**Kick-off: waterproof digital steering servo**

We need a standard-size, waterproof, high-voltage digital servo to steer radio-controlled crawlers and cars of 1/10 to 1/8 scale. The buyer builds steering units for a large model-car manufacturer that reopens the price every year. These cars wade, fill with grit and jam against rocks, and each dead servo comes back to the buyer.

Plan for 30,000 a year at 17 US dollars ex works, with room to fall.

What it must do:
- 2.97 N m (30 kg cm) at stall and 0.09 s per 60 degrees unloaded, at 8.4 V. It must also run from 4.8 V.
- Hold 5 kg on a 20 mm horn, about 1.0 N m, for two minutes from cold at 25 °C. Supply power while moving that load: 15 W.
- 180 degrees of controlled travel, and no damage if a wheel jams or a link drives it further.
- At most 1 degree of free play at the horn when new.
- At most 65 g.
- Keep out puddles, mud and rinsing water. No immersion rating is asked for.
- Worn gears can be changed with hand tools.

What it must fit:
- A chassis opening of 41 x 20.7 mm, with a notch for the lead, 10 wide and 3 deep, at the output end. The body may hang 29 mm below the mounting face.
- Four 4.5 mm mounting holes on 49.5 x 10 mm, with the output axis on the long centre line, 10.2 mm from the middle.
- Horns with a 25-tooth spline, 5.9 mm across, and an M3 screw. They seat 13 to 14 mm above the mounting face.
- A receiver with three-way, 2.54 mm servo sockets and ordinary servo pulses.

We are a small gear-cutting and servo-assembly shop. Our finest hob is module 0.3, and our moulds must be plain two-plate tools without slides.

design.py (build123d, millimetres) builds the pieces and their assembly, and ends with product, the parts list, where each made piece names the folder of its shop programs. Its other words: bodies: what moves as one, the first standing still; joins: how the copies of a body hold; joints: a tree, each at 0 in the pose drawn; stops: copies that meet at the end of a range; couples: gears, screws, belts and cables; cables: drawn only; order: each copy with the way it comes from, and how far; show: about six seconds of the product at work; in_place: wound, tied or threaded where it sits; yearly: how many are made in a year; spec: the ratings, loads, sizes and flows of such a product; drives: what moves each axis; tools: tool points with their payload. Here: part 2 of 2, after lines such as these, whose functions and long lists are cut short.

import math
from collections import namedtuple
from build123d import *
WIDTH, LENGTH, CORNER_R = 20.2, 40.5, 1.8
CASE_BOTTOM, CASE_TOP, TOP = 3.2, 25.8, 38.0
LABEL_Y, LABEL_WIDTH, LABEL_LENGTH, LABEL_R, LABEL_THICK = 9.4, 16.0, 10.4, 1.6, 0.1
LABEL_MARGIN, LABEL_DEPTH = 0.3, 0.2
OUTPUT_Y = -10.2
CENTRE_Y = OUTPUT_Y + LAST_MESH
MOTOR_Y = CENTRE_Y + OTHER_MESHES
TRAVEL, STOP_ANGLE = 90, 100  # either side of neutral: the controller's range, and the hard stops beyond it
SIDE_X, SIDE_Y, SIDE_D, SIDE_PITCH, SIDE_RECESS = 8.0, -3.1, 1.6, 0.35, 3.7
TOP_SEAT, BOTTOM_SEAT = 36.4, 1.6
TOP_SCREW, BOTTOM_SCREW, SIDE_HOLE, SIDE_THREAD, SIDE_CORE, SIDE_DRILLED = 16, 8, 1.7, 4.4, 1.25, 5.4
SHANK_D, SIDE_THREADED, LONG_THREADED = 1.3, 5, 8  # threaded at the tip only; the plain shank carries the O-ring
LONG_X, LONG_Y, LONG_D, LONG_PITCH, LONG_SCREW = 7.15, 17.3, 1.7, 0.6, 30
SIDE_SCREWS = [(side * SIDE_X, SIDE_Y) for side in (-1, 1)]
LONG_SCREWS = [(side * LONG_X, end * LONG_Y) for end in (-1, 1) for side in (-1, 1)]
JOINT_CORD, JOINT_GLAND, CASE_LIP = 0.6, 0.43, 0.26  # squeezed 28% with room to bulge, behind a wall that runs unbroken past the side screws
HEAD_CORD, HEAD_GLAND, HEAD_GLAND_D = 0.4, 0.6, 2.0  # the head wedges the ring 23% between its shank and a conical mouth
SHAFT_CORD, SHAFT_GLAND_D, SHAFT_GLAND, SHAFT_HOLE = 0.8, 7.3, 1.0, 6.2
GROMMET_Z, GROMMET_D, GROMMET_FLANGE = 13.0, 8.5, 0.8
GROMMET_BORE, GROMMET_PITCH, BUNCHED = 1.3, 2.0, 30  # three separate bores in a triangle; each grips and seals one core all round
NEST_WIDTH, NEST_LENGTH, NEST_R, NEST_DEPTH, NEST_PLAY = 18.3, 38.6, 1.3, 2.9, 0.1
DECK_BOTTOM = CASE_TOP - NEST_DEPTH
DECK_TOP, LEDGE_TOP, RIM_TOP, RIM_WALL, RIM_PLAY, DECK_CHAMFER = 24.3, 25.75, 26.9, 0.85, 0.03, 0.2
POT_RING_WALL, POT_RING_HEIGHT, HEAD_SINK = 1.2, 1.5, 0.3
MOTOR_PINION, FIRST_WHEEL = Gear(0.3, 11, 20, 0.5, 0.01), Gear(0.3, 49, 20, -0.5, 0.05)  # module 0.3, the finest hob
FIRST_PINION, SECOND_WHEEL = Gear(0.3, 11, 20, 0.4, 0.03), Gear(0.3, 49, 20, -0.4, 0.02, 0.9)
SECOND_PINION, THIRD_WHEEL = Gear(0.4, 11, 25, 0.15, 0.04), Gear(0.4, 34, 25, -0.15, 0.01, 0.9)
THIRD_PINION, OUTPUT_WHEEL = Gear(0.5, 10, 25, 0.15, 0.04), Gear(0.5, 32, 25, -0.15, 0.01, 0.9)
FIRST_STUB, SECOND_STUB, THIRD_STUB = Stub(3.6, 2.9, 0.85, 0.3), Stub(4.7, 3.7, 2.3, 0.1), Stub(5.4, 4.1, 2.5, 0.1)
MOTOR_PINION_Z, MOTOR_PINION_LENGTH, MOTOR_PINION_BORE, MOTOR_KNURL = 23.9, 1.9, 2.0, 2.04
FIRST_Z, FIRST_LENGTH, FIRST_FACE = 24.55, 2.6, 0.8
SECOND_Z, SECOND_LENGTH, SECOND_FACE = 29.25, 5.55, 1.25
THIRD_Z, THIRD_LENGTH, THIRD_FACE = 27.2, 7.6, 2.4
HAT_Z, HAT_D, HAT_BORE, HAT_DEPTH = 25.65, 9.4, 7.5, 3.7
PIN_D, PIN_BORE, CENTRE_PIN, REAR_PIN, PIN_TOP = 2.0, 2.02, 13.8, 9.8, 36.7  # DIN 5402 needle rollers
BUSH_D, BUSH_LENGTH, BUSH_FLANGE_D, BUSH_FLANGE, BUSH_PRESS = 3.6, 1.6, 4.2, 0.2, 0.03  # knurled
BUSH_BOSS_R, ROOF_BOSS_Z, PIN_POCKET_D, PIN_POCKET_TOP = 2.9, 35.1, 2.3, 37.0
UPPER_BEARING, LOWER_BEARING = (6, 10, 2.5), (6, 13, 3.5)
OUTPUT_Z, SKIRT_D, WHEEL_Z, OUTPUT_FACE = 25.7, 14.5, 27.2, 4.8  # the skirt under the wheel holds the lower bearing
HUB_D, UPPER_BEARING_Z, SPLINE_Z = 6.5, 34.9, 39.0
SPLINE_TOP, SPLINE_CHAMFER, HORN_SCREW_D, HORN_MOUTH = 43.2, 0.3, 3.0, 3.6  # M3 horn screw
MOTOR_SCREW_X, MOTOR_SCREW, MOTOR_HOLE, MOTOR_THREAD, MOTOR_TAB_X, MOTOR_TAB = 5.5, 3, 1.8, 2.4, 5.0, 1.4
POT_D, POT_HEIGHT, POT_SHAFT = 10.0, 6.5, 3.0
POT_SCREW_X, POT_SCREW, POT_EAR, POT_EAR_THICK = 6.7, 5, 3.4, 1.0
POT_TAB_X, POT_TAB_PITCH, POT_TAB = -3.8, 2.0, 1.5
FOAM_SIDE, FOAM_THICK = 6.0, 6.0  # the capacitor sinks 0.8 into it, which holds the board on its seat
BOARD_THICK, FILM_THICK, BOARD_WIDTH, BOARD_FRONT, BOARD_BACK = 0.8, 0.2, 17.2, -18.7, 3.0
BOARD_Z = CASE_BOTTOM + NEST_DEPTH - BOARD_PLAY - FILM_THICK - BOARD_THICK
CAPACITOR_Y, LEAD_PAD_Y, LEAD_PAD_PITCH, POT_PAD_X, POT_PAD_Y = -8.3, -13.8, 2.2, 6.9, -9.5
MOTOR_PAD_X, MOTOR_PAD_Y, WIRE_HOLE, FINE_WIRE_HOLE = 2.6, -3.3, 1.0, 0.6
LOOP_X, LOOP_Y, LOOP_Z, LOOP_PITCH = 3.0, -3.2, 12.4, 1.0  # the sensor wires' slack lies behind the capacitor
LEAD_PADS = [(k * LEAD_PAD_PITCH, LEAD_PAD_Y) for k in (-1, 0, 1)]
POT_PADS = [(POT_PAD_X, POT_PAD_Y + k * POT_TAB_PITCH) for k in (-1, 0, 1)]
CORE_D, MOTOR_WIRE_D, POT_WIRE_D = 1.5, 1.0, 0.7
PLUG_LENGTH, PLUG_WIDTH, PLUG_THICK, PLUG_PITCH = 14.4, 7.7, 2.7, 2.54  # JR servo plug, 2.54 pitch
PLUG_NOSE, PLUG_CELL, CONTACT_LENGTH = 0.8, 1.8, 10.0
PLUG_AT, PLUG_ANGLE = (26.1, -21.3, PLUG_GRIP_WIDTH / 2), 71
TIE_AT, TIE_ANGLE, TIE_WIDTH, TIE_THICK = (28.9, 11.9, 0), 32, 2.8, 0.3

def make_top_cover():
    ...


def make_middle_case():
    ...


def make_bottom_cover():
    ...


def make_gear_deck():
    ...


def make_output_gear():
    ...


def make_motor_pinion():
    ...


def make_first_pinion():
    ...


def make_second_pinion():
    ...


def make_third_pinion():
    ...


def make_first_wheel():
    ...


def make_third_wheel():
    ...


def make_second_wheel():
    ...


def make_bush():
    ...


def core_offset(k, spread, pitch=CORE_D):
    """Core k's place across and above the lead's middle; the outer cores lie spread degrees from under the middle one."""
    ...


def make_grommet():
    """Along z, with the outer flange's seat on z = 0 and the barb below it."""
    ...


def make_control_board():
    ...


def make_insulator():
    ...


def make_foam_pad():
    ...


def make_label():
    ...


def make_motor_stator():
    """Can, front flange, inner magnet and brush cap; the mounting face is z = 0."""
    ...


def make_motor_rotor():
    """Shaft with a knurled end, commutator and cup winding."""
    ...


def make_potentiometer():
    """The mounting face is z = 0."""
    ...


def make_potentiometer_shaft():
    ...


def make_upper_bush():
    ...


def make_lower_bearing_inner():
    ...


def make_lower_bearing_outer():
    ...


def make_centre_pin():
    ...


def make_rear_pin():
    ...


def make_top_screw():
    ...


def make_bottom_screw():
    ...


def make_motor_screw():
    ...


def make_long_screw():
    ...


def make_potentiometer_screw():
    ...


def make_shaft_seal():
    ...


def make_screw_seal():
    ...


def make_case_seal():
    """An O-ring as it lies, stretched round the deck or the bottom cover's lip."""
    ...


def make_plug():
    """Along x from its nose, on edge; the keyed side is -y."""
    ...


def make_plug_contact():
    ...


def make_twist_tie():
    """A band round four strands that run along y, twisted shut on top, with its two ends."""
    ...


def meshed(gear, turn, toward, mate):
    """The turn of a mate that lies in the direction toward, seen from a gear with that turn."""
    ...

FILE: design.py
def on_axis(y, z, turn=0, flip=False):
    return Location((0, y, z), (0, 0, turn)) * Location((0, 0, 0), (180 * flip, 0, 0))


def from_below(x, y, z):
    return Location((x, y, z), (180, 0, 0))


THIRD_TURN = meshed(OUTPUT_WHEEL, 0, 90, THIRD_PINION)
SECOND_TURN = meshed(THIRD_WHEEL, THIRD_TURN, 90, SECOND_PINION)
FIRST_TURN = meshed(SECOND_WHEEL, SECOND_TURN, -90, FIRST_PINION)
MOTOR_TURN = meshed(FIRST_WHEEL, FIRST_TURN, 90, MOTOR_PINION)
PLUG_PLACE = Location(PLUG_AT, (0, 0, PLUG_ANGLE))
TIE_PLACE = Location(TIE_AT, (0, 0, TIE_ANGLE))

if __name__ == "__main__":
    bush, case_seal, screw_seal, contact = make_bush(), make_case_seal(), make_screw_seal(), make_plug_contact()
    top_screw, bottom_screw, long_screw = make_top_screw(), make_bottom_screw(), make_long_screw()
    motor_screw, pot_screw = make_motor_screw(), make_potentiometer_screw()
    bush_neck, under_head = BUSH_LENGTH - BUSH_FLANGE, 0.4 * HEAD_CORD
    assembly = Compound(children=[
        Location() * make_middle_case(),  # Middle case-1
        Location() * make_top_cover(),  # Top cover-1
        Location() * make_bottom_cover(),  # Bottom cover-1
        Location() * make_gear_deck(),  # Gear deck-1
        on_axis(LABEL_Y, TOP - LABEL_DEPTH) * make_label(),  # Label-1
        Location((0, -LENGTH / 2, GROMMET_Z), (90, 0, 0)) * make_grommet(),  # Grommet-1
        on_axis(MOTOR_Y, DECK_BOTTOM) * make_motor_stator(),  # Motor stator-1
        on_axis(MOTOR_Y, DECK_BOTTOM) * make_motor_rotor(),  # Motor rotor-1
        on_axis(MOTOR_Y, MOTOR_PINION_Z, MOTOR_TURN) * make_motor_pinion(),  # Motor pinion-1
        on_axis(CENTRE_Y, FIRST_Z, FIRST_TURN) * make_first_pinion(),  # First pinion-1
        on_axis(CENTRE_Y, FIRST_Z + FIRST_STUB.length - FIRST_FACE, FIRST_TURN) * make_first_wheel(),  # First wheel-1
        on_axis(MOTOR_Y, SECOND_Z, SECOND_TURN) * make_second_pinion(),  # Second pinion-1
        on_axis(MOTOR_Y, HAT_Z, SECOND_TURN) * make_second_wheel(),  # Second wheel-1
        on_axis(CENTRE_Y, THIRD_Z + THIRD_LENGTH, THIRD_TURN, flip=True) * make_third_pinion(),  # Third pinion-1
        on_axis(CENTRE_Y, THIRD_Z + THIRD_LENGTH - THIRD_STUB.length, THIRD_TURN) * make_third_wheel(),  # Third wheel-1
        on_axis(OUTPUT_Y, OUTPUT_Z) * make_output_gear(),  # Output gear-1
        on_axis(CENTRE_Y, PIN_TOP - CENTRE_PIN) * make_centre_pin(),  # Centre pin-1
        on_axis(MOTOR_Y, PIN_TOP - REAR_PIN) * make_rear_pin(),  # Rear pin-1
        on_axis(CENTRE_Y, DECK_TOP - bush_neck) * bush,  # Bush-1
        *[on_axis(y, ROOF_BOSS_Z + bush_neck, flip=True) * bush for y in (CENTRE_Y, MOTOR_Y)],  # Bush
        on_axis(OUTPUT_Y, UPPER_BEARING_Z) * make_upper_bush(),  # Upper bush-1
        on_axis(OUTPUT_Y, OUTPUT_Z) * make_lower_bearing_inner(),  # Lower bearing inner-1
        on_axis(OUTPUT_Y, OUTPUT_Z) * make_lower_bearing_outer(),  # Lower bearing outer-1
        on_axis(OUTPUT_Y, DECK_BOTTOM) * make_potentiometer(),  # Potentiometer-1
        on_axis(OUTPUT_Y, DECK_BOTTOM) * make_potentiometer_shaft(),  # Potentiometer shaft-1
        on_axis(CAPACITOR_Y, DECK_BOTTOM - POT_HEIGHT - FOAM_THICK) * make_foam_pad(),  # Foam pad-1
        on_axis(0, BOARD_Z) * make_control_board(),  # Control board-1
        on_axis(0, BOARD_Z + BOARD_THICK) * make_insulator(),  # Insulator-1
        on_axis(OUTPUT_Y, UPPER_BEARING_Z + UPPER_BEARING[2] + SHAFT_GLAND / 2) * make_shaft_seal(),  # Shaft seal-1
        *[on_axis(0, z) * case_seal for z in (CASE_TOP - JOINT_GLAND / 2, CASE_BOTTOM + JOINT_GLAND / 2)],  # Case seal
        *[Location((x, y, TOP_SEAT - under_head)) * screw_seal for x, y in SIDE_SCREWS],  # Screw seal
        *[Location((x, y, BOTTOM_SEAT + under_head)) * screw_seal for x, y in SIDE_SCREWS + LONG_SCREWS],  # Screw seal
        *[Location((x, y, TOP_SEAT)) * top_screw for x, y in SIDE_SCREWS],  # Top screw
        *[from_below(x, y, BOTTOM_SEAT) * bottom_screw for x, y in SIDE_SCREWS],  # Bottom screw
        *[from_below(x, y, BOTTOM_SEAT) * long_screw for x, y in LONG_SCREWS],  # Long screw
        *[Location((side * MOTOR_SCREW_X, MOTOR_Y, DECK_TOP - HEAD_SINK)) * motor_screw for side in (-1, 1)],  # Motor screw
        *[from_below(side * POT_SCREW_X, OUTPUT_Y, DECK_BOTTOM - POT_RING_HEIGHT - POT_EAR_THICK) * pot_screw for side in (-1, 1)],  # Potentiometer screw
        PLUG_PLACE * make_plug(),  # Plug-1
        *[PLUG_PLACE * Location((PLUG_NOSE, 0, k * PLUG_PITCH)) * contact for k in (-1, 0, 1)],  # Plug contact
        TIE_PLACE * make_twist_tie(),  # Twist tie-1
    ])


def copies(name, last, first=1):
    return [f"{name}-{k}" for k in range(first, last + 1)]


def wire(d, finish, points, start, end):
    """A wire through points, which leaves along start and arrives along end."""
    points = [Vector(p) for p in points]
    ways = [Vector(start), *((b - a).normalized() + (c - b).normalized() for a, b, c in zip(points, points[1:], points[2:])), Vector(end)]
    return {"d": d, "finish": finish, "through": [["case", [round(v, 2) for v in p], [round(v, 3) for v in w.normalized()]] for p, w in zip(points, ways)]}


def bent_wire(d, finish, corners):
    """A wire in straight runs from corner to corner, with bends of a little over three diameters."""
    with BuildLine() as way:
        FilletPolyline(corners, radius=3.1 * d)
    path = way.wire()
    edges = path.order_edges()
    spots = [(e @ t, e % t) for e in edges for t in ((0,) if e.geom_type == GeomType.LINE else (0, 0.5))] + [(edges[-1] @ 1, edges[-1] % 1)]
    return {"d": d, "finish": finish, "through": [["case", [round(v, 2) for v in p], [round(v, 3) for v in w]] for p, w in spots]}


def bound(strand):
    """Where one of the four strands passes the tie, in plan."""
    return tuple((TIE_PLACE * Location(((strand - 1.5) * CORE_D, 0, 0))).position)[:2]


ARC_SAG = 1 - math.sqrt(0.5)  # of the middle of a quarter bend, in radii
LEAD_Z = TIE_THICK + 1.5 * CORE_D + 0.1
LEAD_DROP = [(1.2, -24.7, 12.0, 0, 45), (5.4, -27.0, 8.4, 25, 75), (9.6, -27.9, 5.2, 60, 90), (13.4, -27.6, 3.4, 85, 90)]
LEAD_COIL = [(16.8, -26.3), (20.4, -22.5), (23.2, -17.2), (25.9, -10.9), (27.8, -4.6), (28.5, 2.0), (28.0, 7.4), bound(0), (22.0, 17.2), (19.0, 22.6),
             (18.4, 27.0), (20.6, 30.6), (24.9, 31.2), (28.6, 28.2), (30.0, 23.4), (29.9, 18.0), bound(3), (33.4, 9.3), (38.3, 3.5), (43.4, -1.8), (46.2, -6.0),
             (46.2, -9.8), (43.0, -12.6), (38.8, -11.6), (35.4, -6.8), (33.2, -0.3), (31.8, 6.4), bound(2), (28.3, 17.6), (28.4, 23.0), (27.3, 27.4),
             (24.4, 29.7), (21.3, 29.2), (19.9, 26.6), (20.6, 22.8), (23.4, 18.0), bound(1), (30.0, 6.0)]

LEAD_FAN, FAN_PITCH = (31.2, -1.0, 3.3), 1.9  # where the cores have parted for the plug


def dropping(k):
    """Core k's places between the grommet and the floor."""
    way = [Vector(0, -LENGTH / 2, GROMMET_Z), *(Vector(place[:3]) for place in LEAD_DROP), Vector(*LEAD_COIL[0], LEAD_Z)]
    places = []
    for before, here, after, (*_, twist, spread) in zip(way, way[1:], way[2:], LEAD_DROP):
        along = after - before
        section = Plane(here, x_dir=Vector(0, 0, 1).cross(along), z_dir=along).location * Location((0, 0, 0), twist)
        places.append((section * Location(core_offset(k, spread))).position)
    return places


def lead_core(k, finish):
    """Core k of the lead: -1 ground, 0 supply, 1 signal."""
    (x, y), (across, above) = LEAD_PADS[k + 1], core_offset(k, BUNCHED, GROMMET_PITCH)
    outlet = (across, -LENGTH / 2 - GROMMET_FLANGE, GROMMET_Z + above)
    cable = bent_wire(CORE_D, finish, [(x, y, BOARD_Z + BOARD_THICK), (across, y + above, GROMMET_Z + above), outlet])
    coil = [(x, y, LEAD_Z + k * CORE_D) for x, y in LEAD_COIL]
    plug = [(PLUG_PLACE * Location((s, 0, k * PLUG_PITCH))).position for s in (PLUG_LENGTH + 0.5, PLUG_NOSE + CONTACT_LENGTH)]
    outside = wire(CORE_D, finish, [outlet, *dropping(k), *coil, (*LEAD_FAN[:2], LEAD_FAN[2] + k * FAN_PITCH), *plug], (0, -1, 0), plug[1] - plug[0])["through"]
    outside[-2][2] = outside[-1][2]
    cable["through"] += outside[1:]
    return cable


def motor_wire(side, finish):
    bend = 3 * MOTOR_WIRE_D
    x, y, z = side * MOTOR_PAD_X, MOTOR_PAD_Y, BOARD_Z - bend
    knee = (x, y + bend * ARC_SAG, z + bend * ARC_SAG)
    cable = wire(MOTOR_WIRE_D, finish, [(side * MOTOR_TAB_X, MOTOR_Y - 0.2, z), (x, y + bend, z), knee, (x, y, BOARD_Z)], (0, -1, 0), (0, 0, 1))
    cable["through"][1][2] = [0, -1, 0]
    return cable


def sensor_wire(k, finish):
    """27 mm long, so that the board is soldered outside the case."""
    (x, y), z = POT_PADS[k], LOOP_Z - k * LOOP_PITCH
    tab_y = OUTPUT_Y + POT_PAD_Y - y
    return bent_wire(POT_WIRE_D, finish, [(POT_TAB_X, tab_y, DECK_BOTTOM - POT_HEIGHT - POT_TAB), (POT_TAB_X, tab_y, z), (POT_TAB_X, LOOP_Y, z),
                                          (LOOP_X, LOOP_Y, z), (x, y, z), (x, y, BOARD_Z + BOARD_THICK)])


def hinge(name, moves, y, z, **more):
    return {"name": name, "type": "hinge", "on": "case", "moves": moves, "at": [0, y, z], "axis": [0, 0, 1], **more}


def put(names, way, travel):
    return {"put": [names] if isinstance(names, str) else names, "from": list(way), "travel": travel}


def group(name, first, *steps):
    return {"group": name, "steps": [{"put": [first] if isinstance(first, str) else first}, *steps]}


def sealed_screws(screws, first_seal, way, length):
    """Each screw takes its O-ring over the tip, and goes in with it."""
    steps = []
    for seal, screw in enumerate(screws, first_seal):
        steps += [group(screw.lower(), screw, put(f"Screw seal-{seal}", [-v for v in way], length + 2)), put(f"@{screw.lower()}", way, length + 4)]
    return steps


def tip_thread(d, pitch, length, threaded):
    return [{"male": True, "d": d, "pitch": pitch, "from": [0, 0, threaded - length], "to": [0, 0, -length]}]


ABOVE, BELOW = (0, 0, 1), (0, 0, -1)
MOTOR = "coreless DC motor 16 x 20 mm, 8.4 V, 21800 rpm, 18.9 mN m and 5.2 A at stall, knurled shaft"
POTENTIOMETER = "servo potentiometer 5 kOhm, 10 mm, 220 degrees, slit shaft"
PLUG = "JR servo plug, 3-way, 2.54 mm pitch, with gold-plated crimp contacts"
NYLON, ALLOY, STEEL = "PA6-GF30", "aluminium 7075-T6", "stainless steel 420"
BLACK, HARD_ANODISED = "#1e1f20 plastic", "#b0b3b6 anodised aluminium"

product = {
    "name": "Waterproof digital high-voltage servo, 30 kg cm",
    "yearly": 30000,
    "pieces": {
        "Middle case": {"folder": "middle_case", "material": "aluminium 6063-T6", "finish": "#2f2fc4 anodised aluminium",
                        "threads": [{"male": False, "d": SIDE_D, "pitch": SIDE_PITCH, "from": [x, y, z], "to": [x, y, z + way * SIDE_THREAD]}
                                    for x, y in SIDE_SCREWS for z, way in ((DECK_BOTTOM, -1), (CASE_BOTTOM + NEST_DEPTH, 1))]},
        "Top cover": {"folder": "top_cover", "material": NYLON, "finish": BLACK},
        "Bottom cover": {"folder": "bottom_cover", "material": NYLON, "finish": BLACK},
        "Gear deck": {"folder": "gear_deck", "material": NYLON, "finish": BLACK},
        "Label": {"folder": "label", "material": "PC", "finish": "#f4532a plastic"},
        "Grommet": {"folder": "grommet", "material": "rubber EPDM", "finish": "black rubber"},
        "Motor pinion": {"folder": "motor_pinion", "material": "brass C360", "finish": "brass"},
        "First pinion": {"folder": "first_pinion", "material": STEEL, "finish": "steel"},
        "Second pinion": {"folder": "second_pinion", "material": STEEL, "finish": "steel"},
        "Third pinion": {"folder": "third_pinion", "material": STEEL, "finish": "steel"},
        "First wheel": {"folder": "first_wheel", "material": ALLOY, "finish": HARD_ANODISED},
        "Second wheel": {"folder": "second_wheel", "material": ALLOY, "finish": HARD_ANODISED},
        "Third wheel": {"folder": "third_wheel", "material": ALLOY, "finish": HARD_ANODISED},
        "Output gear": {"folder": "output_gear", "material": ALLOY, "finish": HARD_ANODISED},
        "Bush": {"folder": "bush", "material": "brass C360", "finish": "brass"},
        "Control board": {"folder": "control_board", "material": "FR4", "finish": "green plastic"},
        "Insulator": {"folder": "insulator", "material": "PET", "finish": "clear"},
        "Foam pad": {"folder": "foam_pad", "material": "foam", "finish": "black foam"},
        "Motor stator": {"bought": MOTOR, "material": "steel", "finish": "zinc steel", "grams": 16,
                         "threads": [{"male": False, "d": SIDE_D, "pitch": SIDE_PITCH, "from": [side * MOTOR_SCREW_X, 0, 0], "to": [side * MOTOR_SCREW_X, 0, -MOTOR_THREAD]} for side in (-1, 1)]},
        "Motor rotor": {"bought": MOTOR, "material": "steel", "finish": "copper", "grams": 3},
        "Potentiometer": {"bought": POTENTIOMETER, "material": "PBT-GF30", "finish": "#2f5a46 plastic", "grams": 1.0},
        "Potentiometer shaft": {"bought": POTENTIOMETER, "material": "brass", "finish": "brass", "grams": 0.8},
        "Upper bush": {"bought": "plain bush 6 x 10 x 2.5, turned, bore 6.03", "material": "bronze CuSn8", "finish": "brass", "grams": 1.1},
        "Lower bearing inner": {"bought": "ball bearing 618/6, open, 6x13x3.5", "material": "bearing steel 100Cr6", "finish": "steel", "grams": 0.5},
        "Lower bearing outer": {"bought": "ball bearing 618/6, open, 6x13x3.5", "material": "bearing steel 100Cr6", "finish": "steel", "grams": 1.4},
        "Centre pin": {"bought": f"needle roller DIN 5402, 2 x {CENTRE_PIN}, hardened", "material": "bearing steel 100Cr6", "finish": "steel", "grams": 0.34},
        "Rear pin": {"bought": f"needle roller DIN 5402, 2 x {REAR_PIN}, hardened", "material": "bearing steel 100Cr6", "finish": "steel", "grams": 0.24},
        "Top screw": {"bought": f"socket cap screw M1.6 x {TOP_SCREW} with plain reduced shank", "material": "bolt steel 23MnB4", "finish": "blackened steel", "grams": 0.27,
                      "threads": tip_thread(SIDE_D, SIDE_PITCH, TOP_SCREW, SIDE_THREADED)},
        "Bottom screw": {"bought": f"pan head screw M1.6 x {BOTTOM_SCREW} with plain reduced shank", "material": "bolt steel 23MnB4", "finish": "zinc steel", "grams": 0.18,
                         "threads": tip_thread(SIDE_D, SIDE_PITCH, BOTTOM_SCREW, SIDE_THREADED)},
        "Motor screw": {"bought": f"ISO7045 M1.6x{MOTOR_SCREW}", "finish": "zinc steel"},
        "Long screw": {"bought": f"pan head thread-forming screw 1.7 x {LONG_SCREW} with plain reduced shank", "material": "bolt steel 23MnB4", "finish": "zinc steel", "grams": 0.43,
                       "threads": tip_thread(LONG_D, -LONG_PITCH, LONG_SCREW, LONG_THREADED)},
        "Potentiometer screw": {"bought": f"TAPPING 1.7x{POT_SCREW}", "finish": "zinc steel"},
        "Shaft seal": {"bought": "ORING 6x0.8", "material": "rubber NBR"},
        "Screw seal": {"bought": f"ORING {SHANK_D}x{HEAD_CORD}", "material": "rubber NBR"},
        "Case seal": {"bought": f"O-ring 34 x {JOINT_CORD}, NBR 70", "material": "rubber NBR", "finish": "black rubber", "grams": 0.04},
        "Plug": {"bought": PLUG, "material": "PA6", "finish": BLACK, "grams": 0.25},
        "Plug contact": {"bought": PLUG, "material": "brass", "finish": "gold", "grams": 0.07},
        "Twist tie": {"bought": "twist tie, gold foil on wire", "material": "PET", "finish": "gold", "grams": 0.1},
    },
    "bodies": {
        "case": ["Middle case-1"],
        "output": ["Output gear-1", "Lower bearing outer-1", "Potentiometer shaft-1"],
        "third gear": ["Third pinion-1", "Third wheel-1"],
        "second gear": ["Second pinion-1", "Second wheel-1"],
        "first gear": ["First pinion-1", "First wheel-1"],
        "rotor": ["Motor rotor-1", "Motor pinion-1"],
    },
    # The M1.6 screws go in with thread locker, which is not listed
    "joins": [
        ["Motor pinion-1", "Motor rotor-1", "press"],
        *[[f"{stage} wheel-1", f"{stage} pinion-1", "press"] for stage in ("First", "Second", "Third")],
        ["Upper bush-1", "Top cover-1", "press"],
        ["Lower bearing outer-1", "Output gear-1", "press"],
        ["Bush-1", "Gear deck-1", "press"],
        ["Bush-2", "Top cover-1", "press"],
        ["Bush-3", "Top cover-1", "press"],
        ["Grommet-1", "Middle case-1", "press"],
        ["Label-1", "Top cover-1", "glue"],
        ["Foam pad-1", "Potentiometer-1", "glue"],
    ],
    "joints": [
        # The range is the controller's, 10 degrees short of each stop; ordinary pulses, 1 to 2 ms, are spread over all of it.
        hinge("output", "output", OUTPUT_Y, UPPER_BEARING_Z, range=[-TRAVEL, TRAVEL]),
        hinge("third gear", "third gear", CENTRE_Y, THIRD_Z + THIRD_LENGTH / 2),
        hinge("second gear", "second gear", MOTOR_Y, SECOND_Z + SECOND_LENGTH / 2),
        hinge("first gear", "first gear", CENTRE_Y, FIRST_Z + FIRST_LENGTH / 2),
        hinge("rotor", "rotor", MOTOR_Y, DECK_BOTTOM),
    ],
    "stops": [{"joint": "output", "at": end, "between": ["Output gear-1", "Top cover-1"]} for end in (-STOP_ANGLE, STOP_ANGLE)],
    "couples": [
        {"follows": "third gear", "drive": "output", "ratio": -OUTPUT_WHEEL.teeth / THIRD_PINION.teeth, "between": ["Third pinion-1", "Output gear-1"]},
        {"follows": "second gear", "drive": "third gear", "ratio": -THIRD_WHEEL.teeth / SECOND_PINION.teeth, "between": ["Second pinion-1", "Third wheel-1"]},
        {"follows": "first gear", "drive": "second gear", "ratio": -SECOND_WHEEL.teeth / FIRST_PINION.teeth, "between": ["First pinion-1", "Second wheel-1"]},
        {"follows": "rotor", "drive": "first gear", "ratio": -FIRST_WHEEL.teeth / MOTOR_PINION.teeth, "between": ["Motor pinion-1", "First wheel-1"]},
    ],
    # 18.9 mN m x 196.3 x 0.8 = 2.97 N m at stall, rated at a third of it; 21800 rpm / 196.3 = 667 degrees a second
    "drives": [{"joint": "output", "by": ["Motor stator-1", "Motor rotor-1"], "rated": 1.0, "peak": 2.97, "speed": 667, "brake": False}],
    # The rated 10 kg cm is 5 kg pulling at the end of a 20 mm horn; the horn comes loose, so the load stands on the spline
    "tools": [{"on": "Output gear-1", "at": [0, OUTPUT_Y, SPLINE_TOP], "payload_kg": 5}],
    # Rails: VIN, 4.8 to 8.4 V from the receiver by the lead's red and black cores (22 AWG), 0.35 A running and 5.2 A at stall;
    #        +5V from the regulator U2, 10 mA, for the controller U1 and the potentiometer.
    # Motor: H-bridge Q1 to Q4 (12 A each) -> J2 -> two 24 AWG wires under the cradle.
    # Protection: U1 reads the motor's current on the shunts R6 and R7, and its temperature on the thermistor R8 beside the can.
    #        It cuts the current to a fifth after 1 s of stall or beyond the range, and stops the drive over 70 C or with the wiper open.
    #        Between 1.7 and 2.2 A it lowers the motor's voltage to 6.6 V, so that moving the rated load takes no more than 15 W.
    # Potentiometer: +5V, wiper and ground -> three wires -> J3 -> U1's analogue input.
    # Command: the lead's white core -> J1 -> U1. There is no brake, fan or stop button; unplugging the lead cuts the drive.
    "cables": [
        lead_core(-1, "black plastic"), lead_core(0, "#d8283c plastic"), lead_core(1, "white plastic"),
        motor_wire(-1, "black plastic"), motor_wire(1, "#d8283c plastic"),
        sensor_wire(0, "#d8283c plastic"), sensor_wire(1, "white plastic"), sensor_wire(2, "black plastic"),
    ],
    # Gears, pins, O-rings and the upper bush's bore are greased as they go in. The potentiometer is centred before the output gear goes on, dog toward the lead.
    # The lower bearing is pressed on at the bench, so no press goes through balls; output gear and third gear then go down together, in mesh.
    # The shaft seal goes into the top cover first, and the upper bush is pressed in behind it.
    # Lead and sensor wires are soldered with the board outside; the lead is drawn back through the grommet as the board goes in.
    # The motor's wires follow from below, where the controller is programmed and its neutral is stored.
    "order": [
        {"put": ["Middle case-1"]},
        put("Grommet-1", (0, -1, 0), 6),
        group("motor", ["Motor stator-1", "Motor rotor-1"], put("Motor pinion-1", ABOVE, 5)),
        group("deck", "Gear deck-1", put("Bush-1", ABOVE, 12), put(["Potentiometer-1", "Potentiometer shaft-1"], BELOW, 14),
              put(copies("Potentiometer screw", 2), BELOW, 12), put("Foam pad-1", BELOW, 8), put("@motor", BELOW, 12), put(copies("Motor screw", 2), ABOVE, 14)),
        put("@deck", ABOVE, 30),
        group("first gear", "First pinion-1", put("First wheel-1", BELOW, 5)),
        put("@first gear", ABOVE, 15),
        put(["Centre pin-1", "Rear pin-1"], ABOVE, 16),
        group("second gear", "Second pinion-1", put("Second wheel-1", BELOW, 6)),
        put("@second gear", ABOVE, 14),
        group("third gear", "Third pinion-1", put("Third wheel-1", ABOVE, 5)),
        group("output", "Output gear-1", put(["Lower bearing outer-1", "Lower bearing inner-1"], BELOW, 6), put("@third gear", (0, 1, 0), 8)),
        put("@output", ABOVE, 18),
        put("Case seal-1", ABOVE, 20),
        group("top", "Top cover-1", put("Shaft seal-1", BELOW, 14), put("Upper bush-1", BELOW, 14), put(["Bush-2", "Bush-3"], BELOW, 14), put("Label-1", ABOVE, 4)),
        put("@top", ABOVE, 20),
        *sealed_screws(copies("Top screw", 2), 1, ABOVE, TOP_SCREW),
        put("Insulator-1", BELOW, 8),
        put("Control board-1", BELOW, 14),
        group("bottom", "Bottom cover-1", put("Case seal-2", ABOVE, 6)),
        put("@bottom", BELOW, 10),
        *sealed_screws(copies("Bottom screw", 2), 3, BELOW, BOTTOM_SCREW),
        *sealed_screws(copies("Long screw", 4), 5, BELOW, LONG_SCREW),
        put(["Plug-1", *copies("Plug contact", 3)], ABOVE, 10),
        {"put": ["Twist tie-1"], "in_place": "tied"},
    ],
    "show": [{"move": {"output": angle}, "seconds": seconds} for angle, seconds in ((TRAVEL, 1.2), (-TRAVEL, 2), (30, 1), (-30, 0.8), (0, 1))],
    # The rated 1.0 N m takes 1.75 A and leaves 5 W in the case: it is held until the thermistor reads 70 C, some minutes from cold.
    "spec": {"grams": 58, "volts": 8.4, "watts": 15, "mates": [["Output gear-1", "M3"]],
             "loads": [{"joint": "output", "newton_metres": 2.97}]},
}
